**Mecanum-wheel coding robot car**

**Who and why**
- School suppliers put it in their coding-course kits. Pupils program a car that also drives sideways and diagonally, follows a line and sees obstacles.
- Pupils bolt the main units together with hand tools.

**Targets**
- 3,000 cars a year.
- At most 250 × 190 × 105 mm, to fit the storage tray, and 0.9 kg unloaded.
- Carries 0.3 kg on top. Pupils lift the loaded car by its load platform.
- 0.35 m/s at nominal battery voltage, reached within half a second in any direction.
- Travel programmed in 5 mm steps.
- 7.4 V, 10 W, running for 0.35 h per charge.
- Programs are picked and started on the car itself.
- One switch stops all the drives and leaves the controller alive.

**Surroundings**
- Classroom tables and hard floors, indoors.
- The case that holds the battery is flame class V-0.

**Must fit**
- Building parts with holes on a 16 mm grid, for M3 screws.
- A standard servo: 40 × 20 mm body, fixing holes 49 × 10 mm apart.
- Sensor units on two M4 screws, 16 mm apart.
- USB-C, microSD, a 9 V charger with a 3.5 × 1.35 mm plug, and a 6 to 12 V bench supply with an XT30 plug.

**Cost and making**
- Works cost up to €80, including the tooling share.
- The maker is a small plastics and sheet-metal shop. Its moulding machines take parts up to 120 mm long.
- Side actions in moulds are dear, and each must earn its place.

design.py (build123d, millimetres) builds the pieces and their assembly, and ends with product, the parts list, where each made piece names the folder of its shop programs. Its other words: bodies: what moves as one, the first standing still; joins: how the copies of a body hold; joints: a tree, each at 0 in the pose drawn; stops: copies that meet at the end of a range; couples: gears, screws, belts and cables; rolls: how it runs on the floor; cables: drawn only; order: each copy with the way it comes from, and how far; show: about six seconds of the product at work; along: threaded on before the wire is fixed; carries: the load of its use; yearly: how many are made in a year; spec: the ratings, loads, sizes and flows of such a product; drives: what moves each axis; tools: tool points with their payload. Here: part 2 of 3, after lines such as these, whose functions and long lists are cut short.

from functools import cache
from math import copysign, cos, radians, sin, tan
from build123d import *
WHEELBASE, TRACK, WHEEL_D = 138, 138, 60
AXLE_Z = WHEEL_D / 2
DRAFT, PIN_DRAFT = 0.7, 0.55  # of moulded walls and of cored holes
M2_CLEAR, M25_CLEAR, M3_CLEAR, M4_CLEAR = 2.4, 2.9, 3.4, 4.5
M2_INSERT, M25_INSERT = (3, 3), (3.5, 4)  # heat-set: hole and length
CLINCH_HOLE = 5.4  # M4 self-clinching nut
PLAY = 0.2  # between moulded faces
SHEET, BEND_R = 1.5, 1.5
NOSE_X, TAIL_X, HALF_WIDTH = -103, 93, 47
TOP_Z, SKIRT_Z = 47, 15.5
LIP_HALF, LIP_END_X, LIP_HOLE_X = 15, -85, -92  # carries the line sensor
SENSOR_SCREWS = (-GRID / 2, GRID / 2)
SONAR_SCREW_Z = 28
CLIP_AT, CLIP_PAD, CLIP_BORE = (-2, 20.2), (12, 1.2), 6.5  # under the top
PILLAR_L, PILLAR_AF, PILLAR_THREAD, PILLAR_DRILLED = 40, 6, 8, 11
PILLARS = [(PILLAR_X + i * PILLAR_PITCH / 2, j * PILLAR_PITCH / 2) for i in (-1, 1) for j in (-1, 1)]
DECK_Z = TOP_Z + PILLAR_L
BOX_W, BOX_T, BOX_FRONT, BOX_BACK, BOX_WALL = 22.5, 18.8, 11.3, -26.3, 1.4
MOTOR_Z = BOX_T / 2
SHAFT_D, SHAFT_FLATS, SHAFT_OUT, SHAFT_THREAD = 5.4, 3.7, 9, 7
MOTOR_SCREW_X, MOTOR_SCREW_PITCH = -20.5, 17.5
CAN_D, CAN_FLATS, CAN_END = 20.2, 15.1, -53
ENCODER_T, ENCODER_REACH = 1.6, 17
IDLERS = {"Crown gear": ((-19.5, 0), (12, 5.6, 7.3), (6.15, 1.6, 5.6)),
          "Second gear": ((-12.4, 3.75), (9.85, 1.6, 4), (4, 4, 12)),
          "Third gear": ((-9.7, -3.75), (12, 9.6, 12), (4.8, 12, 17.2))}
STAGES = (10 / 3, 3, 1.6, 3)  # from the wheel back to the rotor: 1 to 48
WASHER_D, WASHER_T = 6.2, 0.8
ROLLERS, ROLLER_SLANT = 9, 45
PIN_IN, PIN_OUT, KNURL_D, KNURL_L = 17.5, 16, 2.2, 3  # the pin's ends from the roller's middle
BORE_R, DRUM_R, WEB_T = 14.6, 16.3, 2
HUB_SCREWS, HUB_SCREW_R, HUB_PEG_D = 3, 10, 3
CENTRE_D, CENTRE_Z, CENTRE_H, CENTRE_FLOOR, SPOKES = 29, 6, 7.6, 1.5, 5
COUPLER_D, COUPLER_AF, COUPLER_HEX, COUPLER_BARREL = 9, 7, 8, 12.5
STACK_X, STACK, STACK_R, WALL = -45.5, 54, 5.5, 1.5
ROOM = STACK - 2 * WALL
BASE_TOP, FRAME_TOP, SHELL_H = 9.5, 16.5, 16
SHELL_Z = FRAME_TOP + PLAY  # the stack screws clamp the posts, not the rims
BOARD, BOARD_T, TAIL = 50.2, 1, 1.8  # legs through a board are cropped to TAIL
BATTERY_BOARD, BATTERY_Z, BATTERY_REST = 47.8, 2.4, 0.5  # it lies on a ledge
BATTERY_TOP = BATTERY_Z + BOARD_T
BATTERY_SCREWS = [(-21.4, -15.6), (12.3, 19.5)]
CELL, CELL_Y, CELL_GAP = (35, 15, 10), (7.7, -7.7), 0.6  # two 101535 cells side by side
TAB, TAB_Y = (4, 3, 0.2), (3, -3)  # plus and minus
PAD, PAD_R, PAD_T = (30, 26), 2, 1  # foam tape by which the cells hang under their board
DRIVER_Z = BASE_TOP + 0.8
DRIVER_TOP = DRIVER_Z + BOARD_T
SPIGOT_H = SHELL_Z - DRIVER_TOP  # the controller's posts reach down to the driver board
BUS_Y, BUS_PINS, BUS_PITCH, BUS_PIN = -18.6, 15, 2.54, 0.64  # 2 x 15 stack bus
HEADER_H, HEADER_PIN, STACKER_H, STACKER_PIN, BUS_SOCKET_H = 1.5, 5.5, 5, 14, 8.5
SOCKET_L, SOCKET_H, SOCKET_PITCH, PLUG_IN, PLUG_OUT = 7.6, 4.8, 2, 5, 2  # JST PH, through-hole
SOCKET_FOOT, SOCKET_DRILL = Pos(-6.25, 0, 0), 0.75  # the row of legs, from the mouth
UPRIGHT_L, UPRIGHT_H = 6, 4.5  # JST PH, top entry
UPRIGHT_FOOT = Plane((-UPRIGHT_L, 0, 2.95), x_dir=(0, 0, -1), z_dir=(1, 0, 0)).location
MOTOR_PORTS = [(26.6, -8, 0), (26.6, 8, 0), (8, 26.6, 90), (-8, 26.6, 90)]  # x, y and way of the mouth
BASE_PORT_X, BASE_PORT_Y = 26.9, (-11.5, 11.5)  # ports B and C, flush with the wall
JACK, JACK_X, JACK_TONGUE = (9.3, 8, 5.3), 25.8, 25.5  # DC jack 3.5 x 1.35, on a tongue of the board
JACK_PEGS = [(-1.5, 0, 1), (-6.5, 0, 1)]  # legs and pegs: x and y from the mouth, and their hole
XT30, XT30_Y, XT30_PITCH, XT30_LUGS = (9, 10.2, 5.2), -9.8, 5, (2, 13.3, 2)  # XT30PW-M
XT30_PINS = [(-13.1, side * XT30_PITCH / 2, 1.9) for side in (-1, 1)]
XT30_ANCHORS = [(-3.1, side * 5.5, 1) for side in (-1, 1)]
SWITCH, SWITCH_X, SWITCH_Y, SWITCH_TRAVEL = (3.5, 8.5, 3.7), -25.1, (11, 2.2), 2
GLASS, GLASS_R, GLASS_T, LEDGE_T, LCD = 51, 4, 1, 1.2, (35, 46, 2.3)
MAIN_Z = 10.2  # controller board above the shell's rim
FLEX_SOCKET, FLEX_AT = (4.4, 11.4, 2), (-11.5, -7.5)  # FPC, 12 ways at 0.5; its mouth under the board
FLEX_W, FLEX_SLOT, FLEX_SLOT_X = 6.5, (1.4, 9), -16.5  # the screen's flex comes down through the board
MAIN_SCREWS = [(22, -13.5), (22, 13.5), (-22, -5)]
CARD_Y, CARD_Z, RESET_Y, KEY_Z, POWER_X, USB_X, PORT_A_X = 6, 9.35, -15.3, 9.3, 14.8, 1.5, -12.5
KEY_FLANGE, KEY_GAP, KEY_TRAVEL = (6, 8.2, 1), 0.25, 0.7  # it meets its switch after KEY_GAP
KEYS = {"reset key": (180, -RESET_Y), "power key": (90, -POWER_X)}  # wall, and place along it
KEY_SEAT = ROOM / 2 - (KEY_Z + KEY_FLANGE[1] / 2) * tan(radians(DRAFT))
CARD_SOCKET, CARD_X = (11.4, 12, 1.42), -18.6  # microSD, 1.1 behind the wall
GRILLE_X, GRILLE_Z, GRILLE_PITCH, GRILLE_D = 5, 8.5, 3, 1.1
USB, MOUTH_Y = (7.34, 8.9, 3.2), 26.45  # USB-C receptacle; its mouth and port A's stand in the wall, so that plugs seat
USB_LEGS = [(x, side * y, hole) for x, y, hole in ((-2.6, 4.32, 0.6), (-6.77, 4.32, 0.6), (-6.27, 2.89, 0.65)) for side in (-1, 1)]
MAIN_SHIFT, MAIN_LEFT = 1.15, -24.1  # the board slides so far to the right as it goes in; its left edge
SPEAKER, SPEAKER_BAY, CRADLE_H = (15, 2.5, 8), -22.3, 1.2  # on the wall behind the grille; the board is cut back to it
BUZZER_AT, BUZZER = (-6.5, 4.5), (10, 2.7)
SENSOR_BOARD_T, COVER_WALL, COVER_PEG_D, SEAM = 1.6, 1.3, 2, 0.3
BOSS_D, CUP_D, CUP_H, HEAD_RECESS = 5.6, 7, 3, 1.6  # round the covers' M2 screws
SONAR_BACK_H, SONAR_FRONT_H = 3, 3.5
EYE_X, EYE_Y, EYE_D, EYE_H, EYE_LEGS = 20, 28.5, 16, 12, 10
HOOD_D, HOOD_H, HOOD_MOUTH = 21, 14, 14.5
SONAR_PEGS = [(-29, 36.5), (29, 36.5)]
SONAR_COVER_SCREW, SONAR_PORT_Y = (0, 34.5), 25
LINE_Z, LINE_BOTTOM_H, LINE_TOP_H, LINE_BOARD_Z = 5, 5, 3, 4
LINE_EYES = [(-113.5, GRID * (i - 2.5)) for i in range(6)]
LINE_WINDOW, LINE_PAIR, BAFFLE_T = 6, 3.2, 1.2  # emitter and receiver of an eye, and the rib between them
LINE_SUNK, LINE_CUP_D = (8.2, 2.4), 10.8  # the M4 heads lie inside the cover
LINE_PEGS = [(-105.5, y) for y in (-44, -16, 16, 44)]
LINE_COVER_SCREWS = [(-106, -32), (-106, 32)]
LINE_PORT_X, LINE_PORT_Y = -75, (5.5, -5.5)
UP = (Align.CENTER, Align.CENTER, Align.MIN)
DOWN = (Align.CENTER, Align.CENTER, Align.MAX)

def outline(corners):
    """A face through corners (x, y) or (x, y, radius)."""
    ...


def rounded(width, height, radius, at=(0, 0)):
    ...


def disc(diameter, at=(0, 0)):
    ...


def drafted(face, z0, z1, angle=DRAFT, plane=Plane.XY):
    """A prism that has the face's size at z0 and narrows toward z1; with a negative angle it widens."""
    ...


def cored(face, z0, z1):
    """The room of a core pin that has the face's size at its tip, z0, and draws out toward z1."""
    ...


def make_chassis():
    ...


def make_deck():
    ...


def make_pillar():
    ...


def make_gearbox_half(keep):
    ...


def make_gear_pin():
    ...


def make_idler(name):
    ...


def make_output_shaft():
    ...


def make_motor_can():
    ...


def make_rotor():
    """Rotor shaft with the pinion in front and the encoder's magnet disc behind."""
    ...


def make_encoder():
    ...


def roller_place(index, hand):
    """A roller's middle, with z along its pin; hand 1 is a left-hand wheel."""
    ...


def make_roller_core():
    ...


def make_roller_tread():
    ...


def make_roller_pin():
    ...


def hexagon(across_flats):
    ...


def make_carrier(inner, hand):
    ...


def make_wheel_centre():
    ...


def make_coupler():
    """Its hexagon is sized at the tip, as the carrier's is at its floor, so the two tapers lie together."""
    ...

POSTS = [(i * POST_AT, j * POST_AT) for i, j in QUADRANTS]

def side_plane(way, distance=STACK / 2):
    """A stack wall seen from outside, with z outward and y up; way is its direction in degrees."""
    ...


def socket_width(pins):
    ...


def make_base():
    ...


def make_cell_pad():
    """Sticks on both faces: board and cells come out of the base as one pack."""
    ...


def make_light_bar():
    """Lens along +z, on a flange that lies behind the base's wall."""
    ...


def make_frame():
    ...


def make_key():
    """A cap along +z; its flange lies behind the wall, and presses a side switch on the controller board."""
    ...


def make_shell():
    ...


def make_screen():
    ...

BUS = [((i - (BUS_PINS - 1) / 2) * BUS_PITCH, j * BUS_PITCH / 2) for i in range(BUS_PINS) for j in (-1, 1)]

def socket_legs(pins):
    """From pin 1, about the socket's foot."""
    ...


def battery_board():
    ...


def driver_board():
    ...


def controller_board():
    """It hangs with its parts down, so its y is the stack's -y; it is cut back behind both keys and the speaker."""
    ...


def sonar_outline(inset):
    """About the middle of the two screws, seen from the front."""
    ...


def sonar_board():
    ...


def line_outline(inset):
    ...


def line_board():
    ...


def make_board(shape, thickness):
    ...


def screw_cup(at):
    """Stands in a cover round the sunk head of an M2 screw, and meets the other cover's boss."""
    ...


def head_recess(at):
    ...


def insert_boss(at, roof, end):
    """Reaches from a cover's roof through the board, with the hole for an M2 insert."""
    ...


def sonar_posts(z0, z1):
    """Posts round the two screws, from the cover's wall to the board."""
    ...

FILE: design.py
def sonar_back_room():
    with BuildPart() as room:
        add(drafted(sonar_outline(COVER_WALL), SONAR_BACK_H, COVER_WALL))
        add(sonar_posts(COVER_WALL, SONAR_BACK_H), mode=Mode.SUBTRACT)
        add([drafted(disc(COVER_PEG_D + 2.8, p), COVER_WALL, SONAR_BACK_H) for p in SONAR_PEGS], mode=Mode.SUBTRACT)
        add(screw_cup(SONAR_COVER_SCREW), mode=Mode.SUBTRACT)
        add(head_recess(SONAR_COVER_SCREW), mode=Mode.SUBTRACT)
        add([drafted(disc(M4_CLEAR, (x, 0)), 0, SONAR_BACK_H, 0) for x in SENSOR_SCREWS])
        add([drafted(disc(COVER_PEG_D + PLAY, p), 0, SONAR_BACK_H, 0) for p in SONAR_PEGS])
        add(drafted(rounded(socket_width(4) + 0.8, SOCKET_H + 0.8, 0.5, (0, SONAR_PORT_Y)), 0, COVER_WALL, 0))
    return room.part


def make_sonar_back():
    with BuildPart() as cover:
        add(drafted(sonar_outline(0), SONAR_BACK_H, 0))
        fillet(cover.faces().sort_by(Axis.Z)[0].edges(), 0.8)
        add([sonar_back_room(), head_recess(SONAR_COVER_SCREW)], mode=Mode.SUBTRACT)
    return cover.part


def sonar_front_room():
    roof = SONAR_FRONT_H - COVER_WALL
    with BuildPart() as room:
        add(drafted(sonar_outline(COVER_WALL), 0, roof))
        add(sonar_posts(roof, 0), mode=Mode.SUBTRACT)
        add([drafted(disc(COVER_PEG_D + 1.2, p), roof, 0) for p in SONAR_PEGS], mode=Mode.SUBTRACT)
        add([drafted(disc(M4_CLEAR, (x, 0)), 0, SONAR_FRONT_H) for x in SENSOR_SCREWS])
        for side in (-1, 1):
            add(drafted(disc(EYE_D + 1, (side * EYE_X, EYE_Y)), roof, EYE_H + 0.4))
            add(drafted(disc(HOOD_MOUTH, (side * EYE_X, EYE_Y)), EYE_H + 0.4, HOOD_H))
    return room.part


def make_sonar_front():
    with BuildPart() as cover:
        add(drafted(sonar_outline(0), 0, SONAR_FRONT_H))
        fillet(cover.faces().sort_by(Axis.Z)[-1].edges(), 1)
        hood = outline([(0, SONAR_FRONT_H - 0.5), (HOOD_D / 2 + 0.7, SONAR_FRONT_H - 0.5), (HOOD_D / 2 + 0.7, SONAR_FRONT_H),
                        (HOOD_D / 2, SONAR_FRONT_H, 0.6), (HOOD_D / 2 - 0.2, HOOD_H, 1), (0, HOOD_H)])
        with Locations((-EYE_X, EYE_Y), (EYE_X, EYE_Y)):
            add(Solid.revolve(Plane.XZ * hood, 360, Axis.Z))
        add(sonar_front_room(), mode=Mode.SUBTRACT)
        with Locations(*SONAR_PEGS):
            Cylinder(COVER_PEG_D / 2, SENSOR_BOARD_T + SONAR_BACK_H - 0.4, align=DOWN)
        chamfer(cover.edges().group_by(Axis.Z)[0], 0.3)
        add(insert_boss(SONAR_COVER_SCREW, SONAR_FRONT_H - COVER_WALL, -SENSOR_BOARD_T))
    return cover.part


def line_posts(z0, z1):
    return [*(drafted(disc(LINE_CUP_D, (LIP_HOLE_X, y)), z0, z1) for y in SENSOR_SCREWS),
            *(drafted(disc(COVER_PEG_D + 2.4, p), z0, z1) for p in LINE_PEGS)]


def line_bottom_room():
    with BuildPart() as room:
        add(drafted(line_outline(COVER_WALL), LINE_BOTTOM_H, COVER_WALL))
        fillet(room.faces().sort_by(Axis.Z)[0].edges(), COVER_WALL / 2)
        add(line_posts(COVER_WALL, LINE_BOARD_Z), mode=Mode.SUBTRACT)
        add([screw_cup(p) for p in LINE_COVER_SCREWS], mode=Mode.SUBTRACT)
        add([head_recess(p) for p in LINE_COVER_SCREWS], mode=Mode.SUBTRACT)
        add([cored(disc(M4_CLEAR, (LIP_HOLE_X, y)), LINE_SUNK[1], LINE_BOARD_Z) for y in SENSOR_SCREWS])
        add([cored(disc(COVER_PEG_D + PLAY, p), 0, LINE_BOARD_Z) for p in LINE_PEGS])
        add([drafted(rounded(LINE_WINDOW, LINE_WINDOW, 1, p), 0, COVER_WALL, 0) for p in LINE_EYES])
        add([drafted(rounded(BAFFLE_T, LINE_WINDOW + 2, 0.3, p), 0, LINE_BOARD_Z - 0.3) for p in LINE_EYES], mode=Mode.SUBTRACT)
    return room.part


def make_line_bottom():
    with BuildPart() as cover:
        add(drafted(line_outline(0), LINE_BOTTOM_H, 0))
        fillet(cover.faces().sort_by(Axis.Z)[0].edges(), 1)
        add([line_bottom_room(), *(head_recess(p) for p in LINE_COVER_SCREWS)], mode=Mode.SUBTRACT)
        add([cored(disc(LINE_SUNK[0], (LIP_HOLE_X, y)), LINE_SUNK[1], 0) for y in SENSOR_SCREWS], mode=Mode.SUBTRACT)
    return cover.part


LINE_BOARD_TOP = LINE_BOARD_Z + SENSOR_BOARD_T - LINE_BOTTOM_H  # above the top cover's rim
LINE_PAD_TOP = SKIRT_Z - LINE_Z - LINE_BOTTOM_H


def line_top_room():
    roof = LINE_TOP_H - COVER_WALL
    with BuildPart() as room:
        add(drafted(line_outline(COVER_WALL), 0, roof))
        add([drafted(disc(M4_CLEAR + 3, (LIP_HOLE_X, y)), roof, LINE_BOARD_TOP) for y in SENSOR_SCREWS], mode=Mode.SUBTRACT)
        add([drafted(disc(COVER_PEG_D + 1.2, p), roof, LINE_BOARD_TOP) for p in LINE_PEGS], mode=Mode.SUBTRACT)
        add([drafted(disc(COVER_PEG_D, p), LINE_BOARD_TOP, 0, 0) for p in LINE_PEGS], mode=Mode.SUBTRACT)
        add([drafted(disc(M4_CLEAR + 0.1, (LIP_HOLE_X, y)), LINE_BOARD_TOP, LINE_PAD_TOP) for y in SENSOR_SCREWS])
    return room.part


def make_line_top():
    with BuildPart() as cover:
        add(drafted(line_outline(0), 0, LINE_TOP_H))
        fillet(cover.faces().sort_by(Axis.Z)[-1].edges(), 1)
        chamfer(cover.faces().sort_by(Axis.Z)[0].edges(), SEAM)
        add([drafted(disc(M4_CLEAR + 3, (LIP_HOLE_X, y)), LINE_TOP_H, LINE_PAD_TOP) for y in SENSOR_SCREWS])
        add(line_top_room(), mode=Mode.SUBTRACT)
        bay = rounded(2 * SOCKET_L + 1, 2 * LINE_PORT_Y[0] + socket_width(4) + 1, 0.5, (LINE_PORT_X, 0))
        add(drafted(bay, 0, LINE_TOP_H, 0), mode=Mode.SUBTRACT)
        with Locations(*LINE_PEGS):
            Cylinder(COVER_PEG_D / 2, LINE_BOTTOM_H - LINE_BOARD_Z + 1.3, align=DOWN)
        chamfer(cover.edges().group_by(Axis.Z)[0], 0.3)
        add([insert_boss(p, LINE_TOP_H - COVER_WALL, CUP_H - LINE_BOTTOM_H) for p in LINE_COVER_SCREWS])
    return cover.part


# ================================================================ bought parts
def plug_body(pins, start, end, grip=0):
    with BuildPart() as body:
        with BuildSketch(Plane.YZ.offset(start)):
            with Locations((0, SOCKET_H / 2)):
                Rectangle(socket_width(pins) - 1.2 + grip, SOCKET_H - 1.4)
            with Locations((0, SOCKET_H - 0.7)):
                Rectangle(2, 0.6)  # key
        extrude(amount=end - start)
    return body.part


def legs_under(legs, length=TAIL):
    """Legs below z = 0, as round pins with play in their holes"""
    return [Solid.make_cylinder(0.4 * hole, length + 0.2, Plane((x, y, -length))) for x, y, hole in legs]


def make_socket(pins, foot=SOCKET_FOOT, length=SOCKET_L, height=SOCKET_H):
    """JST PH socket with its mouth at x = 0 and its key upward; its legs stand at foot."""
    with BuildPart() as socket:
        with Locations((-length / 2, 0, SOCKET_H / 2)):
            Box(length, socket_width(pins), height)
        add(plug_body(pins, -PLUG_IN, 0), mode=Mode.SUBTRACT)
        if foot:
            add([foot * leg for leg in legs_under(socket_legs(pins))])
    return socket.part


def make_plug(pins):
    with BuildPart() as plug:
        add(plug_body(pins, -PLUG_IN, 0, 0.04))
        with Locations((PLUG_OUT / 2, 0, SOCKET_H / 2)):
            Box(PLUG_OUT, socket_width(pins) - 0.4, SOCKET_H - 0.6)
    return plug.part


def make_bus(height, holes_from, pin_top, tail):
    """A 2 x 15 connector on z = 0, with its tails through the board: a socket, or a header."""
    with BuildPart() as bus:
        Box(BUS_PINS * BUS_PITCH, 2 * BUS_PITCH, height, align=UP)
        if holes_from:
            with Locations(*[(x, y, holes_from) for x, y in BUS]):
                Box(BUS_PIN + 0.06, BUS_PIN + 0.06, height, align=UP, mode=Mode.SUBTRACT)
        with Locations(*[(x, y, -tail) for x, y in BUS]):
            Box(BUS_PIN, BUS_PIN, tail + pin_top, align=UP)
    return bus.part


def make_xt30():
    """XT30 board socket with its mouth at x = 0; its pins bend down behind it, and two lugs carry its anchors."""
    length, width, height = XT30
    with BuildPart() as socket:
        extrude(Plane.YZ * rounded(width, height, 0.6, (0, height / 2)), -length)
        with Locations((XT30_ANCHORS[0][0], 0, 0)):
            Box(*XT30_LUGS, align=UP)
        extrude(Plane.YZ * rounded(width - 1.6, height - 1.5, 0.8, (0, height / 2)), -6, mode=Mode.SUBTRACT)
        for x, y, hole in XT30_PINS:
            extrude(Plane.YZ.offset(x - 1) * disc(2, (y, height / 2)), -x, dir=(1, 0, 0))
            with Locations((x, y, 0)):
                Cylinder(0.4 * hole, height / 2, align=UP)
        add(legs_under(XT30_PINS + XT30_ANCHORS))
    return socket.part


def make_jack():
    """DC jack with its mouth at x = 0."""
    with BuildPart() as jack:
        Box(*JACK, align=(Align.MAX, Align.CENTER, Align.MIN))
        with BuildSketch(Plane.YZ), Locations((0, JACK[2] / 2)):
            Circle(3.9 / 2)
            Circle(1.3 / 2, mode=Mode.SUBTRACT)
        extrude(amount=1.5 - JACK[0], mode=Mode.SUBTRACT)
        add(legs_under(JACK_PEGS, BOARD_T - 0.2))
    return jack.part


def make_switch_slider():
    with BuildPart() as slider:
        with Locations((-1.5, 0, SWITCH[2] / 2)):
            Box(1.6, 4, 2.8)
        with Locations((0.6, 0, SWITCH[2] / 2)):
            Box(2.8, 2, 1.5)
    return slider.part


def make_switch_body():
    with BuildPart() as body:
        Box(*SWITCH, align=(Align.MAX, Align.CENTER, Align.MIN))
        with Locations((-1.5, 0, SWITCH[2] / 2)):
            Box(1.7, 4 + SWITCH_TRAVEL, 2.9, mode=Mode.SUBTRACT)
        with Locations((0, 0, SWITCH[2] / 2)):
            Box(2, 2.2 + SWITCH_TRAVEL, 1.7, mode=Mode.SUBTRACT)
    return body.part


def make_usb_socket():
    length, width, height = USB
    with BuildPart() as socket:
        extrude(Plane.YZ * rounded(width, height, 1.3, (0, height / 2)), -length)
        extrude(Plane.YZ * rounded(width - 0.6, height - 0.6, 1, (0, height / 2)), -6.2, mode=Mode.SUBTRACT)
        extrude(Plane.YZ.offset(-6.2) * rounded(6.7, 0.7, 0.1, (0, height / 2)), 4.5)
        with Locations(*[(x, y, 0) for x, y, _ in USB_LEGS[:4]]):
            Box(1, 0.3, height / 2, align=UP)
        add(legs_under(USB_LEGS))
    return socket.part


def make_flex_socket():
    """With its mouth at x = 0."""
    with BuildPart() as socket:
        Box(*FLEX_SOCKET, align=(Align.MAX, Align.CENTER, Align.MIN))
        with Locations((0, 0, FLEX_SOCKET[2] / 2)):
            Box(FLEX_SOCKET[0], FLEX_W + 0.1, 0.4, mode=Mode.SUBTRACT)
    return socket.part


def make_card_socket():
    with BuildPart() as socket:
        Box(*CARD_SOCKET, align=UP)
        with Locations((-0.4, 0, 0.45)):
            Box(CARD_SOCKET[0], 11.2, 0.8, align=UP, mode=Mode.SUBTRACT)
    return socket.part


def make_cell():
    """Hangs from z = 0; its tabs are bent up to the board, so that they carry none of its weight."""
    (length, width, thickness), end = TAB, -CELL[0] / 2
    upper = [(end + 1, 0), (end, 0), (end - 1.4, PAD_T), (end - length, PAD_T)]
    with BuildPart() as cell:
        Box(*CELL, align=DOWN)
        fillet(cell.edges().filter_by(Axis.X), 1.5)
        for y in TAB_Y:
            extrude(Plane.XZ.offset(-y) * outline(upper + [(x, z - thickness) for x, z in upper[::-1]]), width / 2, both=True)
    return cell.part


def make_speaker():
    with BuildPart() as speaker:
        Box(*SPEAKER, align=UP)
        fillet(speaker.edges().filter_by(Axis.Y), 0.8)
    return speaker.part


def make_vibration_motor():
    with BuildPart() as motor:
        Cylinder(BUZZER[0] / 2, BUZZER[1], align=UP)
    return motor.part


def make_antenna():
    with BuildPart() as antenna:
        Box(22, 6, 0.3, align=UP)
    return antenna.part


def make_transducer():
    with BuildPart() as eye:
        Cylinder(EYE_D / 2, EYE_H, align=UP)
        with Locations((0, 0, EYE_H)):
            Cylinder(EYE_D / 2 - 1.4, 0.6, align=DOWN, mode=Mode.SUBTRACT)
        with GridLocations(EYE_LEGS, 0, 2, 1):
            Cylinder(0.45, SENSOR_BOARD_T + 1, align=DOWN)
    return eye.part


def make_transducer_mesh():
    with BuildPart() as mesh:
        Cylinder(EYE_D / 2 - 1.4, 0.3, align=UP)
    return mesh.part


def make_screw(d, length, head_d, head_h, socket=0):
    """A pan head with a cross recess, or a button head with a hexagon socket."""
    with BuildPart() as screw:
        with BuildSketch(Plane.XZ):
            with BuildLine():
                shoulder = (head_d / 2, (0.15 if socket else 0.42) * head_h)
                Polyline((0.22 * head_d, head_h), (0, head_h), (0, -length), (0.39 * d, -length), (d / 2, 0.12 * d - length), (d / 2, 0), (head_d / 2, 0), shoulder)
                RadiusArc(shoulder, (0.22 * head_d, head_h), -0.5 * head_d)
            make_face()
        revolve(axis=Axis.Z)
        if socket:
            add(drafted(hexagon(socket), head_h, 0.4 * head_h, 0), mode=Mode.SUBTRACT)
        else:
            with Locations((0, 0, head_h)), PolarLocations(0, 2, angular_range=180):
                Box(0.52 * head_d, 0.13 * head_d, 0.55 * head_h, align=DOWN, mode=Mode.SUBTRACT)
    return screw.part


def make_nut(d, across_flats, height):
    with BuildPart() as nut:
        extrude(hexagon(across_flats), height)
        Cylinder(d / 2, height, align=UP, mode=Mode.SUBTRACT)
    return nut.part


def make_spring_washer():
    with BuildPart() as washer:
        Cylinder(WASHER_D / 2, WASHER_T, align=UP)
        Cylinder(WASHER_D / 2 - 1.3, 3 * WASHER_T, mode=Mode.SUBTRACT)
        with Locations(Location((WASHER_D / 2, 0, WASHER_T / 2), (30, 0, 0))):
            Box(WASHER_D / 2, 0.25, 4 * WASHER_T, mode=Mode.SUBTRACT)
    return washer.part


def make_insert(d, outside, length):
    with BuildPart() as insert:
        Cylinder(outside / 2, length, align=DOWN)
        Cylinder(d / 2, length, align=DOWN, mode=Mode.SUBTRACT)
    return insert.part


def make_clinch_nut():
    with BuildPart() as nut:
        Cylinder(7.9 / 2, 2, align=UP)
        Cylinder(CLINCH_HOLE / 2, 0.9, align=DOWN)
        Cylinder(2, 6, mode=Mode.SUBTRACT)
    return nut.part


def make_cable_clip():
    """Hangs from z = 0; the leads run along y, and snap in from below."""
    side, thickness = CLIP_PAD
    with BuildPart() as clip:
        extrude(rounded(side, side, 1.5), thickness, dir=(0, 0, -1))
        with BuildSketch(Plane.XZ), Locations((0, -thickness - CLIP_BORE / 2)):
            Circle(CLIP_BORE / 2 + 1)
            Circle(CLIP_BORE / 2, mode=Mode.SUBTRACT)
            Rectangle(2, CLIP_BORE, align=(Align.CENTER, Align.MAX), mode=Mode.SUBTRACT)
        extrude(amount=2, both=True)
    return clip.part


# ================================================================ places
def spot(place, *point):
    return [round(v, 3) for v in (place * Pos(*point)).position]


def heading(place, *direction):
    return [round(v, 5) for v in (place * Pos(*direction)).position - place.position]


FLIP = Rot(180, 0, 0)
# name, end (-1 front), side (-1 left), hand (1 left), turn of the wheel
CORNERS = [("front left", -1, -1, 1, 158), ("front right", -1, 1, -1, 21), ("rear left", 1, -1, -1, 32), ("rear right", 1, 1, 1, 0)]
MOTORS = [Plane((end * WHEELBASE / 2, side * (HALF_WIDTH - SHEET - BOX_T), AXLE_Z), x_dir=(end, 0, 0), z_dir=(0, side, 0)).location
          for _, end, side, _, _ in CORNERS]
WHEELS = [Plane((end * WHEELBASE / 2, side * TRACK / 2, AXLE_Z), x_dir=(1, 0, 0), z_dir=(0, side, 0)).location * Rot(0, 0, turn)
          for _, end, side, _, turn in CORNERS]
HANDS = [corner[3] for corner in CORNERS]
ROLLER_PLACES = [wheel * roller_place(i, hand) for wheel, hand in zip(WHEELS, HANDS) for i in range(ROLLERS)]
MOTOR_SCREWS = [motor * Pos(MOTOR_SCREW_X, side * MOTOR_SCREW_PITCH / 2, 0) for motor in MOTORS for side in (-1, 1)]
ENCODER_PORTS = [motor * Plane((CAN_END - ENCODER_T, 0, MOTOR_Z - ENCODER_REACH), x_dir=(0, 0, -1), z_dir=(-1, 0, 0)).location for motor in MOTORS]
BASE = Pos(STACK_X, 0, TOP_Z)
BATTERY = BASE * Pos(0, 0, BATTERY_TOP)
BASE_PORTS = [BATTERY * Pos(BASE_PORT_X, y) for y in BASE_PORT_Y]
CHARGE_PORT = BATTERY * Pos(JACK_X, 0)
DRIVER = BASE * Pos(0, 0, DRIVER_TOP)
SHELL = BASE * Pos(0, 0, SHELL_Z)
KEY_PLACES = [SHELL * side_plane(way, KEY_SEAT).location * Pos(at, KEY_Z) for way, at in KEYS.values()]
MAIN = SHELL * Pos(0, 0, MAIN_Z)
DRIVER_PORTS = [DRIVER * Pos(x, y) * Rot(0, 0, way) for x, y, way in MOTOR_PORTS]
POWER_PORT = DRIVER * Pos(-STACK / 2, XT30_Y) * Rot(0, 0, 180)
SWITCHES = [DRIVER * Pos(SWITCH_X, y) * Rot(0, 0, 180) for y in SWITCH_Y]
PORT_A, USB_PORT = (MAIN * Pos(x, MOUTH_Y) * Rot(0, 0, 90) * FLIP for x in (PORT_A_X, USB_X))
FLEX_PORT = MAIN * Pos(*FLEX_AT) * Rot(0, 0, 180) * FLIP
SPEAKER_PLACE = SHELL * Pos(GRILLE_X, -ROOM / 2, 0) * Rot(-DRAFT, 0, 0) * Pos(0, SPEAKER[1] / 2, GRILLE_Z - SPEAKER[2] / 2)
ANTENNA = SHELL * Pos(ROOM / 2, 0, 0) * Rot(0, -DRAFT, 0) * Plane((0, 0, 5), x_dir=(0, 1, 0), z_dir=(-1, 0, 0)).location
SONAR = Plane((NOSE_X, 0, SONAR_SCREW_Z), x_dir=(0, -1, 0), z_dir=(-1, 0, 0)).location
SONAR_FACE = SONAR * Pos(0, 0, SONAR_BACK_H + SENSOR_BOARD_T)
SONAR_PORT = SONAR * Plane((0, SONAR_PORT_Y - SOCKET_H / 2, SONAR_BACK_H - UPRIGHT_L), x_dir=(0, 0, -1), z_dir=(0, 1, 0)).location
LINE_FACE = Pos(0, 0, LINE_Z + LINE_BOARD_Z + SENSOR_BOARD_T)
LINE_PORTS = [LINE_FACE * Pos(LINE_PORT_X, y) for y in LINE_PORT_Y]
COVER_SCREWS = [SONAR * Pos(*SONAR_COVER_SCREW), *(Pos(x, y, LINE_Z) for x, y in LINE_COVER_SCREWS)]
BATTERY_PCB, DRIVER_PCB, MAIN_PCB = BASE * Pos(0, 0, BATTERY_Z), BASE * Pos(0, 0, DRIVER_Z), MAIN * Pos(0, 0, BOARD_T) * FLIP
SONAR_PCB, LINE_PCB = SONAR * Pos(0, 0, SONAR_BACK_H), LINE_FACE * FLIP

if __name__ == "__main__":
    pillar, key, m4x8 = make_pillar(), make_key(), make_screw(4, 8, 8, 3.1)
    m4x12, encoder_socket = make_screw(4, 12, 7.6, 2.2, 2.5), make_socket(6, None)
    m3x25, m25x16, m25x25 = make_screw(3, 25, 5.6, 2.4), make_screw(2.5, 16, 5, 2.1), make_screw(2.5, 25, 5, 2.1)
    hub_screw, m2x4 = make_screw(2.2, 6.5, 4.2, 1.8), make_screw(2, 4, 4, 1.6)
    m3_nut, clinch_nut, washer = make_nut(3, 5.5, 2.4), make_clinch_nut(), make_spring_washer()
    m2_insert, m25_insert = make_insert(2, *M2_INSERT), make_insert(2.5, *M25_INSERT)
    case, lid, gear_pin = make_gearbox_half(Keep.BOTTOM), make_gearbox_half(Keep.TOP), make_gear_pin()
    crown, second, third = [Pos(*IDLERS[name][0]) * make_idler(name) for name in IDLERS]
    shaft, can, rotor, encoder = make_output_shaft(), make_motor_can(), make_rotor(), make_encoder()
    core, tread, pin, centre, coupler = make_roller_core(), make_roller_tread(), make_roller_pin(), make_wheel_centre(), make_coupler()
    socket6, socket4, plug6, plug4 = make_socket(6), make_socket(4), make_plug(6), make_plug(4)
    bar, cell, switch, slider, eye, mesh = make_light_bar(), make_cell(), make_switch_body(), make_switch_slider(), make_transducer(), make_transducer_mesh()
    left, right = [[wheel for wheel, h in zip(WHEELS, HANDS) if h == hand] for hand in (1, -1)]
    assembly = Compound(children=[
        Location() * make_chassis(),  # Chassis-1
        Pos(0, 0, DECK_Z) * make_deck(),  # Deck-1
        *[Pos(x, y, TOP_Z) * pillar for x, y in PILLARS],  # Pillar
        *[Pos(x, y, TOP_Z - SHEET) * FLIP * m4x8 for x, y in PILLARS],  # Pillar screw
        *[Pos(x, y, DECK_Z + SHEET) * m4x8 for x, y in PILLARS],  # Pillar screw
        *[motor * case for motor in MOTORS],  # Gearbox case
        *[motor * lid for motor in MOTORS],  # Gearbox lid
        *[motor * Pos(*at) * gear_pin for motor in MOTORS for at, _, _ in IDLERS.values()],  # Gear pin
        *[motor * crown for motor in MOTORS],  # Crown gear
        *[motor * second for motor in MOTORS],  # Second gear
        *[motor * third for motor in MOTORS],  # Third gear
        *[wheel * Pos(0, 0, HALF_WIDTH - SHEET - BOX_T - TRACK / 2) * shaft for wheel in WHEELS],  # Output shaft
        *[motor * can for motor in MOTORS],  # Motor can
        *[motor * rotor for motor in MOTORS],  # Rotor
        *[motor * encoder for motor in MOTORS],  # Encoder
        *[port * encoder_socket for port in ENCODER_PORTS],  # Encoder socket
        *[place * Pos(0, 0, BOX_T + SHEET) * washer for place in MOTOR_SCREWS],  # Spring washer
        *[place * Pos(0, 0, BOX_T + SHEET + WASHER_T) * m3x25 for place in MOTOR_SCREWS],  # Motor screw
        *[place * FLIP * m3_nut for place in MOTOR_SCREWS],  # Motor nut
        *[wheel * Pos(0, 0, -WEB_T - COUPLER_HEX) * coupler for wheel in WHEELS],  # Coupler
        *[wheel * make_carrier(False, 1) for wheel in left],  # Outer carrier left
        *[wheel * make_carrier(False, -1) for wheel in right],  # Outer carrier right
        *[wheel * FLIP * make_carrier(True, 1) for wheel in left],  # Inner carrier left
        *[wheel * FLIP * make_carrier(True, -1) for wheel in right],  # Inner carrier right

        *[wheel * Rot(0, 0, 360 / HUB_SCREWS * i) * Pos(HUB_SCREW_R, 0, -WEB_T) * FLIP * hub_screw for wheel in WHEELS for i in range(HUB_SCREWS)],  # Hub screw
        *[place * core for place in ROLLER_PLACES],  # Roller core
        *[place * tread for place in ROLLER_PLACES],  # Roller tread
        *[place * Pos(0, 0, -PIN_IN) * pin for place in ROLLER_PLACES],  # Roller pin
        *[wheel * Pos(0, 0, CENTRE_Z) * centre for wheel in WHEELS],  # Wheel centre
        *[wheel * Pos(0, 0, CENTRE_Z + CENTRE_FLOOR) * m25x25 for wheel in WHEELS],  # Wheel screw
        BASE * make_base(),  # Battery base-1
        BATTERY_PCB * make_board(battery_board(), BOARD_T),  # Battery board-1
        *[BATTERY_PCB * Pos(0, y, -PAD_T) * cell for y in CELL_Y],  # Cell
        BATTERY_PCB * Pos(0, 0, -PAD_T) * make_cell_pad(),  # Cell pad-1
        BATTERY * Pos(0, BUS_Y) * make_bus(HEADER_H, 0, HEADER_PIN, TAIL),  # Bus header-1
        *[port * socket4 for port in BASE_PORTS],  # Sensor socket
        CHARGE_PORT * make_jack(),  # Charging socket-1
        *[BASE * side_plane(way, ROOM / 2 - 0.05).location * Pos(0, BASE_TOP) * bar for way in (90, 270)],  # Light bar
        DRIVER_PCB * make_board(driver_board(), BOARD_T),  # Driver board-1
        DRIVER_PCB * Pos(0, BUS_Y) * FLIP * make_bus(STACKER_H, 0.8, 0, STACKER_PIN),  # Stacking connector-1
        *[port * socket6 for port in DRIVER_PORTS],  # Motor socket
        POWER_PORT * make_xt30(),  # Power socket-1
        *[place * switch for place in SWITCHES],  # Slide switch
        *[place * Pos(0, SWITCH_TRAVEL / 2) * slider for place in SWITCHES],  # Switch slider
        BASE * make_frame(),  # Driver frame-1
        SHELL * make_shell(),  # Controller shell-1
        *[SHELL * Pos(x, y, -SPIGOT_H) * FLIP * m25_insert for x, y in POSTS],  # Stack insert
        *[MAIN * Pos(x, y, BOARD_T) * FLIP * m2_insert for x, y in MAIN_SCREWS],  # Small insert
        *[place * key for place in KEY_PLACES],  # Key
        SHELL * Pos(0, 0, SHELL_H - GLASS_T) * make_screen(),  # Touch screen-1
        MAIN_PCB * make_board(controller_board(), BOARD_T),  # Controller board-1
        *[MAIN * Pos(x, y) * FLIP * m2x4 for x, y in MAIN_SCREWS],  # Small screw
        MAIN * Pos(0, BUS_Y) * FLIP * make_bus(BUS_SOCKET_H, 1.5, 0, TAIL),  # Bus socket-1
        PORT_A * socket4,  # Sensor socket-3
        USB_PORT * make_usb_socket(),  # USB socket-1
        FLEX_PORT * make_flex_socket(),  # Flex socket-1
        MAIN * Pos(CARD_X, CARD_Y) * FLIP * make_card_socket(),  # Card socket-1
        SPEAKER_PLACE * make_speaker(),  # Speaker-1
        MAIN * Pos(*BUZZER_AT) * FLIP * make_vibration_motor(),  # Vibration motor-1
        ANTENNA * make_antenna(),  # Antenna-1
        *[Pos(STACK_X + x, y, TOP_Z - SHEET) * FLIP * m25x16 for x, y in POSTS],  # Stack screw
        SONAR * make_sonar_back(),  # Ultrasonic back cover-1
        SONAR_PCB * make_board(sonar_board(), SENSOR_BOARD_T),  # Ultrasonic board-1
        *[SONAR_FACE * Pos(side * EYE_X, EYE_Y) * eye for side in (-1, 1)],  # Transducer
        *[SONAR_FACE * Pos(side * EYE_X, EYE_Y, EYE_H - 0.6) * mesh for side in (-1, 1)],  # Transducer mesh
        SONAR_PORT * make_socket(4, UPRIGHT_FOOT, UPRIGHT_L, UPRIGHT_H),  # Upright socket-1
        SONAR_FACE * make_sonar_front(),  # Ultrasonic front cover-1
        Pos(0, 0, LINE_Z) * make_line_bottom(),  # Line sensor bottom cover-1
        LINE_PCB * make_board(line_board(), SENSOR_BOARD_T),  # Line sensor board-1
        *[port * socket4 for port in LINE_PORTS],  # Sensor socket
        Pos(0, 0, LINE_Z + LINE_BOTTOM_H) * make_line_top(),  # Line sensor top cover-1
        *[place * Pos(0, 0, CUP_H) * FLIP * m2_insert for place in COVER_SCREWS],  # Small insert
        *[place * Pos(0, 0, HEAD_RECESS) * FLIP * m2x4 for place in COVER_SCREWS],  # Small screw
        *[BATTERY_PCB * Pos(x, y) * m2_insert for x, y in BATTERY_SCREWS],  # Small insert
        *[BATTERY * Pos(x, y) * m2x4 for x, y in BATTERY_SCREWS],  # Small screw
        *[SONAR_FACE * Pos(x, 0, SONAR_FRONT_H) * m4x12 for x in SENSOR_SCREWS],  # Ultrasonic screw
        *[Pos(LIP_HOLE_X, y, LINE_Z + LINE_SUNK[1]) * FLIP * m4x12 for y in SENSOR_SCREWS],  # Line sensor screw
        *[SONAR * Pos(x, 0, -SHEET) * FLIP * clinch_nut for x in SENSOR_SCREWS],  # Clinch nut
        *[Pos(LIP_HOLE_X, y, SKIRT_Z + SHEET) * clinch_nut for y in SENSOR_SCREWS],  # Clinch nut
        Pos(*CLIP_AT, TOP_Z - SHEET) * make_cable_clip(),  # Cable clip-1
        *[port * plug6 for port in ENCODER_PORTS + DRIVER_PORTS],  # Motor plug
        *[port * plug4 for port in (PORT_A, *LINE_PORTS, SONAR_PORT)],  # Sensor plug
    ])


# ================================================================ product
def copies(name, first, last):
    return [f"{name}-{i}" for i in range(first, last + 1)]


def made(name, material, finish, **more):
    return {name: {"folder": name.lower().replace(" ", "_"), "material": material, "finish": finish, **more}}


def bought(name, sold_as, material, finish, grams, **more):
    return {name: {"bought": sold_as, "material": material, "finish": finish, "grams": grams, **more}}


def thread(d, pitch, start, end):
    return {"male": False, "d": d, "pitch": pitch, "from": [0, 0, start], "to": [0, 0, end]}


TEAL, GREY, BLACK = "#62d2c8 plastic", "#55565a plastic", "#141414 plastic"
GEAR_MOTOR = "TT gear motor, gearbox 1:48 with metal gears, Hall encoder, 3-9 V, 253 rpm at 7.4 V, 0.7 A stalled"
SLIDE_SWITCH = "slide switch SPDT, 8.5 x 3.7, 2 mm travel, lever 2, right angle, surface mount, 50 V 0.5 A"
TRANSDUCER = "ultrasonic transducer 40 kHz, 16 x 12"
pieces = {
    **made("Chassis", "aluminium 5052-H32", "black anodised"),
    **made("Deck", "aluminium 5052-H32", "black anodised"),
    **made("Pillar", "brass C360", "brass", threads=[thread(4, 0.7, 0, PILLAR_THREAD), thread(4, 0.7, PILLAR_L, PILLAR_L - PILLAR_THREAD)]),
    **made("Outer carrier left", "PA6", BLACK), **made("Outer carrier right", "PA6", BLACK),
    **made("Inner carrier left", "PA6", BLACK), **made("Inner carrier right", "PA6", BLACK),
    **made("Roller core", "PA6", BLACK), **made("Roller tread", "TPE", "black rubber"),
    **made("Roller pin", "bolt steel 23MnB4", "blackened steel"),
    **made("Wheel centre", "ABS", "#c9cace paint"), **made("Coupler", "acetal (POM)", "white plastic"),
    **made("Battery base", "ABS V0", GREY), **made("Light bar", "PC", "#a4a6aa plastic"), **made("Cell pad", "foam", "black rubber"),
    **made("Driver frame", "ABS V0", GREY), **made("Controller shell", "ABS", TEAL), **made("Key", "ABS", TEAL),
    **made("Ultrasonic front cover", "PC", TEAL),  # a translucent, diffusing colour: the hoods glow over the lamps at their feet
    **made("Ultrasonic back cover", "ABS", TEAL),
    **made("Line sensor top cover", "ABS", TEAL), **made("Line sensor bottom cover", "ABS", TEAL),
    **made("Battery board", "FR4", "black"), **made("Driver board", "FR4", "black"), **made("Controller board", "FR4", "black"),
    **made("Ultrasonic board", "FR4", "#6b5a45 plastic"), **made("Line sensor board", "FR4", "black"),
    **bought("Gearbox case", GEAR_MOTOR, "ABS", BLACK, 2.8), **bought("Gearbox lid", GEAR_MOTOR, "ABS", BLACK, 2.9),
    **bought("Gear pin", GEAR_MOTOR, "steel", "steel", 0.25), **bought("Crown gear", GEAR_MOTOR, "brass", "brass", 2.4),
    **bought("Second gear", GEAR_MOTOR, "steel", "steel", 1.7), **bought("Third gear", GEAR_MOTOR, "steel", "steel", 2.4),
    **bought("Output shaft", GEAR_MOTOR, "steel", "steel", 8, threads=[thread(2.5, 0.45, BOX_T + SHAFT_OUT, BOX_T + SHAFT_OUT - SHAFT_THREAD)]),
    **bought("Motor can", GEAR_MOTOR, "zinc steel", "zinc steel", 15), **bought("Rotor", GEAR_MOTOR, "steel", "blackened steel", 2.5),
    **bought("Encoder", GEAR_MOTOR, "FR4", "green", 1.6), **bought("Encoder socket", GEAR_MOTOR, "nylon", "white plastic", 0.5),
    **bought("Cell", "lithium pouch cell 101535, 3.7 V, 0.5 Ah, 10 C, with solder tabs", "cell in aluminium foil", "aluminium", 9.8),
    **bought("Bus header", "pin header 2x15, 2.54 mm pitch, low profile, through-hole", "PBT", BLACK, 1.6),
    **bought("Stacking connector", "stack-through socket 2x15, 2.54 mm pitch, 5 high, 3 A a pin", "PBT", BLACK, 3.2),
    **bought("Bus socket", "pin socket 2x15, 2.54 mm pitch, through-hole", "PBT", BLACK, 2.4),
    **bought("Motor socket", "JST PH socket S6B-PH-K, 6 pins, side entry, through-hole, 2 A", "nylon", "white plastic", 0.5),
    **bought("Sensor socket", "JST PH socket S4B-PH-K, 4 pins, side entry, through-hole", "nylon", "#c8323c plastic", 0.4),
    **bought("Upright socket", "JST PH socket B4B-PH-K, 4 pins, top entry, through-hole", "nylon", "white plastic", 0.4),
    **bought("Charging socket", "DC jack socket for a 3.5 x 1.35 plug, with two pegs, 24 V 2 A", "nylon", BLACK, 0.7),
    **bought("Motor plug", "JST PH plug, 6 pins, keyed", "nylon", "white plastic", 0.4),
    **bought("Sensor plug", "JST PH plug, 4 pins, keyed", "nylon", "white plastic", 0.3),
    **bought("Power socket", "XT30PW-M board socket, right angle, 15 A", "nylon", "#f0a818 plastic", 1.2),
    **bought("USB socket", "USB-C receptacle USB4105, 16 pins, four shell legs through the board", "stainless steel", "stainless steel", 0.6),
    **bought("Flex socket", "FPC socket with slide lock, 12 pins, 0.5 mm pitch, surface mount", "nylon", "white plastic", 0.15),
    **bought("Card socket", "microSD socket, push-pull, 1.42 high, surface mount", "stainless steel", "stainless steel", 0.4),
    **bought("Slide switch", SLIDE_SWITCH, "zinc steel", "dark grey plastic", 0.3), **bought("Switch slider", SLIDE_SWITCH, "nylon", BLACK, 0.05),
    **bought("Touch screen", "2.0 inch 320 x 240 LCD with bonded touch glass and a flex tail, 3.3 V 0.2 W", "glass", "#26262a plastic", 12),
    **bought("Speaker", "micro speaker 15 x 8 x 2.5 with leads and adhesive gasket, 32 ohm, 0.2 W", "steel", "blackened steel", 1.1),
    **bought("Vibration motor", "coin vibration motor 10 x 2.7 with leads, 3 V 0.2 W", "steel", "steel", 0.9),
    **bought("Antenna", "self-adhesive 2.4 GHz antenna with U.FL lead", "polyimide", "black", 0.2),
    **bought("Transducer", TRANSDUCER, "aluminium", "aluminium", 2), **bought("Transducer mesh", TRANSDUCER, "nylon", BLACK, 0.03),
    **bought("Spring washer", "spring lock washer M3, 3.1 x 6.2 x 0.8, captive on its sems screw", "zinc steel", "zinc steel", 0.114),
    **bought("Cable clip", "self-adhesive nylon cable clip, 12 x 12, for a bundle of 6.5", "nylon", BLACK, 0.3),
    **{name: {"bought": size, "finish": "brass" if "INSERT" in size else "zinc steel"} for name, size in {
        "Motor screw": "ISO7045 M3x25", "Motor nut": "ISO4032 M3", "Hub screw": "TAPPING 2.2x6.5",
        "Stack insert": "INSERT M2.5x4", "Small insert": "INSERT M2x3", "Clinch nut": "CLINCH M4"}.items()},
    **{name: {"bought": f"{size} with locking patch", "finish": "zinc steel"} for name, size in {
        "Pillar screw": "ISO7045 M4x8", "Stack screw": "ISO7045 M2.5x16", "Wheel screw": "ISO7045 M2.5x25", "Small screw": "ISO7045 M2x4",
        "Ultrasonic screw": "ISO7380 M4x12", "Line sensor screw": "ISO7380 M4x12"}.items()},
}

bodies, joints, joins, couples, drives, tyres = {"frame": ["Chassis-1"]}, [], [], [], [], []
joins += [[nut, "Chassis-1", "press"] for nut in copies("Clinch nut", 1, 4)]  # clinched after anodising
joins += [["Cable clip-1", "Chassis-1", "glue"]]  # by its own tape
order = [{"put": ["Chassis-1"]},
         {"put": copies("Clinch nut", 1, 2), "path": [[35, 0, 0], [0, 0, -25]]},
         {"put": copies("Clinch nut", 3, 4), "path": [[0, 0, 2], [30, 0, 0], [0, 0, -15]]},
         {"put": ["Cable clip-1"], "from": [0, 0, -1], "travel": 35},
         {"put": copies("Pillar", 1, 4), "from": [0, 0, 1], "travel": 20},
         {"put": copies("Pillar screw", 1, 4), "from": [0, 0, -1], "travel": 40}]

# ---- the stack
ABOVE, BELOW, AHEAD, BEHIND = [0, 0, 1], [0, 0, -1], [-1, 0, 0], [1, 0, 0]
ON_BATTERY_BOARD = ["Bus header-1", *copies("Sensor socket", 1, 2), "Charging socket-1"]
ON_DRIVER_BOARD = [*copies("Motor socket", 1, 4), "Power socket-1"]
ON_CONTROLLER_BOARD = ["Bus socket-1", "Sensor socket-3", "USB socket-1", "Card socket-1", "Flex socket-1"]
joins += [[part, "Battery board-1", "solder"] for part in (*ON_BATTERY_BOARD, *copies("Cell", 1, 2))]
joins += [[part, "Driver board-1", "solder"] for part in (*ON_DRIVER_BOARD, "Stacking connector-1", *copies("Slide switch", 1, 2))]
joins += [[part, "Controller board-1", "solder"] for part in ON_CONTROLLER_BOARD]
joins += [[part, "Battery base-1", "glue"] for part in copies("Light bar", 1, 2)]
joins += [[part, seat, "glue"] for part, seat in (
    ("Vibration motor-1", "Controller board-1"), ("Touch screen-1", "Controller shell-1"), ("Antenna-1", "Controller shell-1"),
    ("Speaker-1", "Controller shell-1"))]
joins += [["Cell pad-1", part, "glue"] for part in ("Battery board-1", *copies("Cell", 1, 2))]
INSERT_SEATS = {**dict.fromkeys(copies("Stack insert", 1, 4) + copies("Small insert", 1, 3), "Controller shell-1"),
                "Small insert-4": "Ultrasonic front cover-1", **dict.fromkeys(copies("Small insert", 5, 6), "Line sensor top cover-1"),
                **dict.fromkeys(copies("Small insert", 7, 8), "Battery base-1")}
joins += [[insert, seat, "press"] for insert, seat in INSERT_SEATS.items()]  # melted in by their knurls
stops = []
for i, place in enumerate(SWITCHES, 1):
    name = ("supply selector", "power switch")[i - 1]
    bodies[name] = [f"Switch slider-{i}"]
    joints.append({"name": name, "type": "slide", "on": "frame", "moves": name, "at": spot(place, 0, 0, SWITCH[2] / 2),
                   "axis": heading(place, 0, -1, 0), "range": [0, SWITCH_TRAVEL]})
    stops += [{"joint": name, "at": at, "between": [f"Switch slider-{i}", f"Slide switch-{i}"]} for at in (0, SWITCH_TRAVEL)]
# a key clicks its switch 0.45 in, short of the backstop, and the switch's own spring returns it
for i, (name, place) in enumerate(zip(KEYS, KEY_PLACES), 1):
    bodies[name] = [f"Key-{i}"]
    joints.append({"name": name, "type": "slide", "on": "frame", "moves": name, "at": spot(place, 0, 0, 0),
                   "axis": heading(place, 0, 0, -1), "range": [0, KEY_TRAVEL]})
    stops += [{"joint": name, "at": at, "between": [f"Key-{i}", part]} for at, part in ((0, "Controller shell-1"), (KEY_TRAVEL, "Controller board-1"))]
order += [
    {"group": "battery pack", "steps": [
        {"put": ["Battery board-1"]}, *({"put": [part], "from": ABOVE, "travel": 15} for part in ON_BATTERY_BOARD),
        {"put": ["Cell pad-1"], "from": BELOW, "travel": 10}, {"put": copies("Cell", 1, 2), "from": BELOW, "travel": 15}]},
    {"group": "driver", "steps": [
        {"put": ["Driver board-1"]}, {"put": ["Stacking connector-1"], "from": BELOW, "travel": 20},
        {"put": ON_DRIVER_BOARD, "from": ABOVE, "travel": 20},
        *({"put": [f"Slide switch-{i}", f"Switch slider-{i}"], "from": ABOVE, "travel": 20} for i in (1, 2))]},
    {"group": "main board", "steps": [{"put": ["Controller board-1"]}, {"put": [*ON_CONTROLLER_BOARD, "Vibration motor-1"], "from": BELOW, "travel": 15}]},
    {"group": "controller", "steps": [
        {"put": ["Controller shell-1"]}, {"put": copies("Stack insert", 1, 4) + copies("Small insert", 1, 3), "from": BELOW, "travel": 25},
        *({"put": [f"Key-{i}"], "path": [heading(place, 0, 0, -8), [0, 0, -20]]} for i, place in enumerate(KEY_PLACES, 1)),
        {"put": ["Touch screen-1"], "from": ABOVE, "travel": 10},
        # the screen's flex is threaded through the board's slot, and locked in its socket from the open underside
        {"put": ["@main board"], "path": [[0, -MAIN_SHIFT, 0], [0, 0, -20]]}, {"put": copies("Small screw", 1, 3), "from": BELOW, "travel": 20},
        {"put": ["Speaker-1"], "path": [[0, 0.3, 0], [0, 0, -15]]}, {"put": ["Antenna-1"], "path": [[-0.3, 0, 0], [0, 0, -15]]}]},
    {"group": "stack", "steps": [
        {"put": ["Battery base-1"]}, {"put": copies("Small insert", 7, 8), "from": ABOVE, "travel": 15},
        {"put": ["@battery pack"], "from": ABOVE, "travel": 25}, {"put": copies("Small screw", 7, 8), "from": ABOVE, "travel": 15},
        {"put": copies("Light bar", 1, 2), "from": ABOVE, "travel": 15}, {"put": ["Driver frame-1"], "from": ABOVE, "travel": 15},
        {"put": ["@driver"], "from": ABOVE, "travel": 20}, {"put": ["@controller"], "from": ABOVE, "travel": 20}]}]

# ---- the four corners
for k, ((name, end, side, hand, _), motor, wheel) in enumerate(zip(CORNERS, MOTORS, WHEELS)):
    n, out, inward = k + 1, [0, side, 0], [0, -side, 0]
    twin = f"{'left' if hand > 0 else 'right'}-{HANDS[:n].count(hand)}"
    outer, inner = f"Outer carrier {twin}", f"Inner carrier {twin}"
    rollers = range(ROLLERS * k + 1, ROLLERS * n + 1)
    hub_screws = copies("Hub screw", HUB_SCREWS * k + 1, HUB_SCREWS * n)
    bodies[name] = [outer, inner, *(f"{part}-{n}" for part in ("Output shaft", "Coupler", "Wheel centre", "Wheel screw")),
                    *hub_screws, *(f"Roller pin-{i}" for i in rollers)]
    joints.append({"name": name, "type": "hinge", "on": "frame", "moves": name, "at": spot(wheel, 0, 0, 0), "axis": [0, -1, 0]})
    drives.append({"joint": name, "by": [f"Gearbox lid-{n}", f"Output shaft-{n}"], "rated": 0.032, "peak": 0.107, "speed": 1518})
    tyres.append([name, *(f"Roller tread-{i}" for i in rollers)])

    driver_joint, driver_part = name, f"Output shaft-{n}"
    for part, ratio in zip((*reversed(IDLERS), "Rotor"), STAGES):
        gear = f"{name} {part.lower()}"
        at, axis = (spot(motor, *IDLERS[part][0], MOTOR_Z), [0, -1, 0]) if part in IDLERS else (spot(motor, CAN_END, 0, MOTOR_Z), [1, 0, 0])
        bodies[gear] = [f"{part}-{n}"]
        joints.append({"name": gear, "type": "hinge", "on": "frame", "moves": gear, "at": at, "axis": axis})
        couples.append({"follows": gear, "drive": driver_joint, "ratio": -ratio, "between": [f"{part}-{n}", driver_part], "unit": True})
        driver_joint, driver_part = gear, f"{part}-{n}"

    steps = [{"put": [outer]}, {"put": [inner], "from": inward, "travel": 30}, {"put": hub_screws, "from": inward, "travel": 25}]
    for i in rollers:
        place, roller = ROLLER_PLACES[i - 1], f"{name} roller {i - ROLLERS * k}"
        bodies[roller] = [f"Roller core-{i}", f"Roller tread-{i}"]
        joints.append({"name": roller, "type": "hinge", "on": name, "moves": roller, "at": spot(place, 0, 0, 0), "axis": heading(place, 0, 0, 1)})
        joins += [[f"Roller tread-{i}", f"Roller core-{i}", "overmould"], [f"Roller pin-{i}", inner, "press"]]
        # the tread is injected round its core, not pushed on
        order.append({"group": roller, "steps": [{"put": [f"Roller core-{i}"]}, {"put": [f"Roller tread-{i}"], "from": heading(place, 0, 0, 1), "travel": 30}]})
        steps += [{"put": [f"@{roller}"], "from": heading(place, 1, 0, 0), "travel": 20},
                  {"put": [f"Roller pin-{i}"], "from": heading(place, 0, 0, -1), "travel": 45}]

    unit = [f"{part}-{n}" for part in ("Gearbox case", "Gearbox lid", *IDLERS, "Output shaft", "Motor can", "Rotor", "Encoder", "Encoder socket")]
    # plugs hold by their contacts and a friction ramp, and pull out by hand
    joins += [[f"Motor plug-{n}", f"Encoder socket-{n}", "press"], [f"Motor plug-{n + 4}", f"Motor socket-{n}", "press"]]
    joins.append([f"Coupler-{n}", f"Output shaft-{n}", "press"])  # by its crush ribs
    screws = (2 * n - 1, 2 * n)  # they are bought with their washers rolled on
    order += [{"group": f"sems screw {i}", "steps": [{"put": [f"Motor screw-{i}"]}, {"put": [f"Spring washer-{i}"], "from": inward, "travel": 30}]} for i in screws]
    order += [
        {"group": f"{name} motor", "steps": [{"put": [*unit, *copies("Gear pin", 3 * k + 1, 3 * n)]}, {"put": [f"Motor plug-{n}"], "from": inward, "travel": 12}]},
        {"put": [f"@{name} motor"], "path": [[0, -side * (SHAFT_OUT + 1), 0], [0, 0, -35]]},
        *({"put": [f"@sems screw {i}"], "from": out, "travel": 30} for i in screws),
        {"put": copies("Motor nut", *screws), "path": [[0, -side * 6, 0], [0, 0, -35]]},
        {"group": f"{name} wheel", "steps": steps}]
# the stack follows the motors, whose nuts its well would hide
order += [{"put": ["@stack"], "from": ABOVE, "travel": 50}, {"put": copies("Stack screw", 1, 4), "from": BELOW, "travel": 60}]
order += [step for n, (name, _, side, _, _) in enumerate(CORNERS, 1) for step in (
    {"put": [part], "from": [0, side, 0], "travel": 35} for part in (f"Coupler-{n}", f"@{name} wheel", f"Wheel centre-{n}", f"Wheel screw-{n}"))]

# ---- the sensors and the deck
joins += [[part, "Ultrasonic board-1", "solder"] for part in (*copies("Transducer", 1, 2), "Upright socket-1")]
joins += [[part, "Line sensor board-1", "solder"] for part in copies("Sensor socket", 4, 5)]
# these plugs too hold by friction, and pull out by hand
joins += [[f"Sensor plug-{i}", socket, "press"] for i, socket in enumerate((*copies("Sensor socket", 3, 5), "Upright socket-1"), 1)]
order += [
    {"group": "line sensor lid", "steps": [{"put": ["Line sensor top cover-1"]}, {"put": copies("Small insert", 5, 6), "from": BELOW, "travel": 10}]},
    {"group": "line sensor", "steps": [
        {"put": ["Line sensor board-1"]}, {"put": copies("Sensor socket", 4, 5), "from": ABOVE, "travel": 10},
        {"put": ["Line sensor bottom cover-1"], "from": BELOW, "travel": 10}, {"put": ["@line sensor lid"], "from": ABOVE, "travel": 15},
        {"put": copies("Small screw", 5, 6), "from": BELOW, "travel": 10}]},
    {"put": ["@line sensor"], "from": BELOW, "travel": 20}, {"put": copies("Line sensor screw", 1, 2), "from": BELOW, "travel": 25},
    {"group": "ultrasonic face", "steps": [{"put": ["Ultrasonic front cover-1"]}, {"put": ["Small insert-4"], "from": BEHIND, "travel": 10}]},
    {"group": "ultrasonic head", "steps": [
        {"put": ["Ultrasonic board-1"]}, *({"put": [f"Transducer-{i}", f"Transducer mesh-{i}"], "from": AHEAD, "travel": 10} for i in (1, 2)),
        {"put": ["Upright socket-1"], "from": BEHIND, "travel": 10}, {"put": ["Ultrasonic back cover-1"], "from": BEHIND, "travel": 15},
        {"put": ["@ultrasonic face"], "from": AHEAD, "travel": 25}, {"put": ["Small screw-4"], "from": BEHIND, "travel": 15}]},
    {"put": ["@ultrasonic head"], "from": AHEAD, "travel": 20}, {"put": copies("Ultrasonic screw", 1, 2), "from": AHEAD, "travel": 30},
    *({"put": [f"{kind} plug-{i}"], "from": heading(port, 1, 0, 0), "travel": 10}
      for kind, first, ports in (("Motor", 5, DRIVER_PORTS), ("Sensor", 1, (PORT_A, *LINE_PORTS, SONAR_PORT))) for i, port in enumerate(ports, first)),
    {"put": ["Deck-1"], "from": ABOVE, "travel": 45}, {"put": copies("Pillar screw", 5, 8), "from": ABOVE, "travel": 15}]


def lead(diameter, start, way, end):
    """A lead from the plug in one socket, along way (points with their directions), to the plug in another."""
    ends = [["frame", spot(port, PLUG_OUT, 0, SOCKET_H / 2), heading(port, sense, 0, 0)] for port, sense in ((start, 1), (end, -1))]
    return {"d": diameter, "finish": "black rubber", "through": [ends[0], *(["frame", list(at), list(to)] for at, to in way), ends[1]]}


def through_clip(dx, dz):
    """Points of a lead that drops through the right-hand slot and runs inward through the clip."""
    x, z = CLIP_AT[0] + dx, TOP_Z - SHEET - CLIP_PAD[1] - CLIP_BORE / 2 + dz
    level, bend = CLIP_AT[1] + 4.5, 9.5 - dz  # it has turned level before it passes under the clip's pad
    return [((x, level + bend, z + bend), (0, 0, -1)), ((x, level, z), (0, -1, 0)), ((x, CLIP_AT[1] - 2, z), (0, -1, 0))]


def stack_wire(diameter, *way):
    """A thin lead in the controller: points about the board's underside, with their directions."""
    return {"d": diameter, "finish": "black rubber", "through": [["frame", spot(MAIN, *at), list(to)] for at, to in way]}
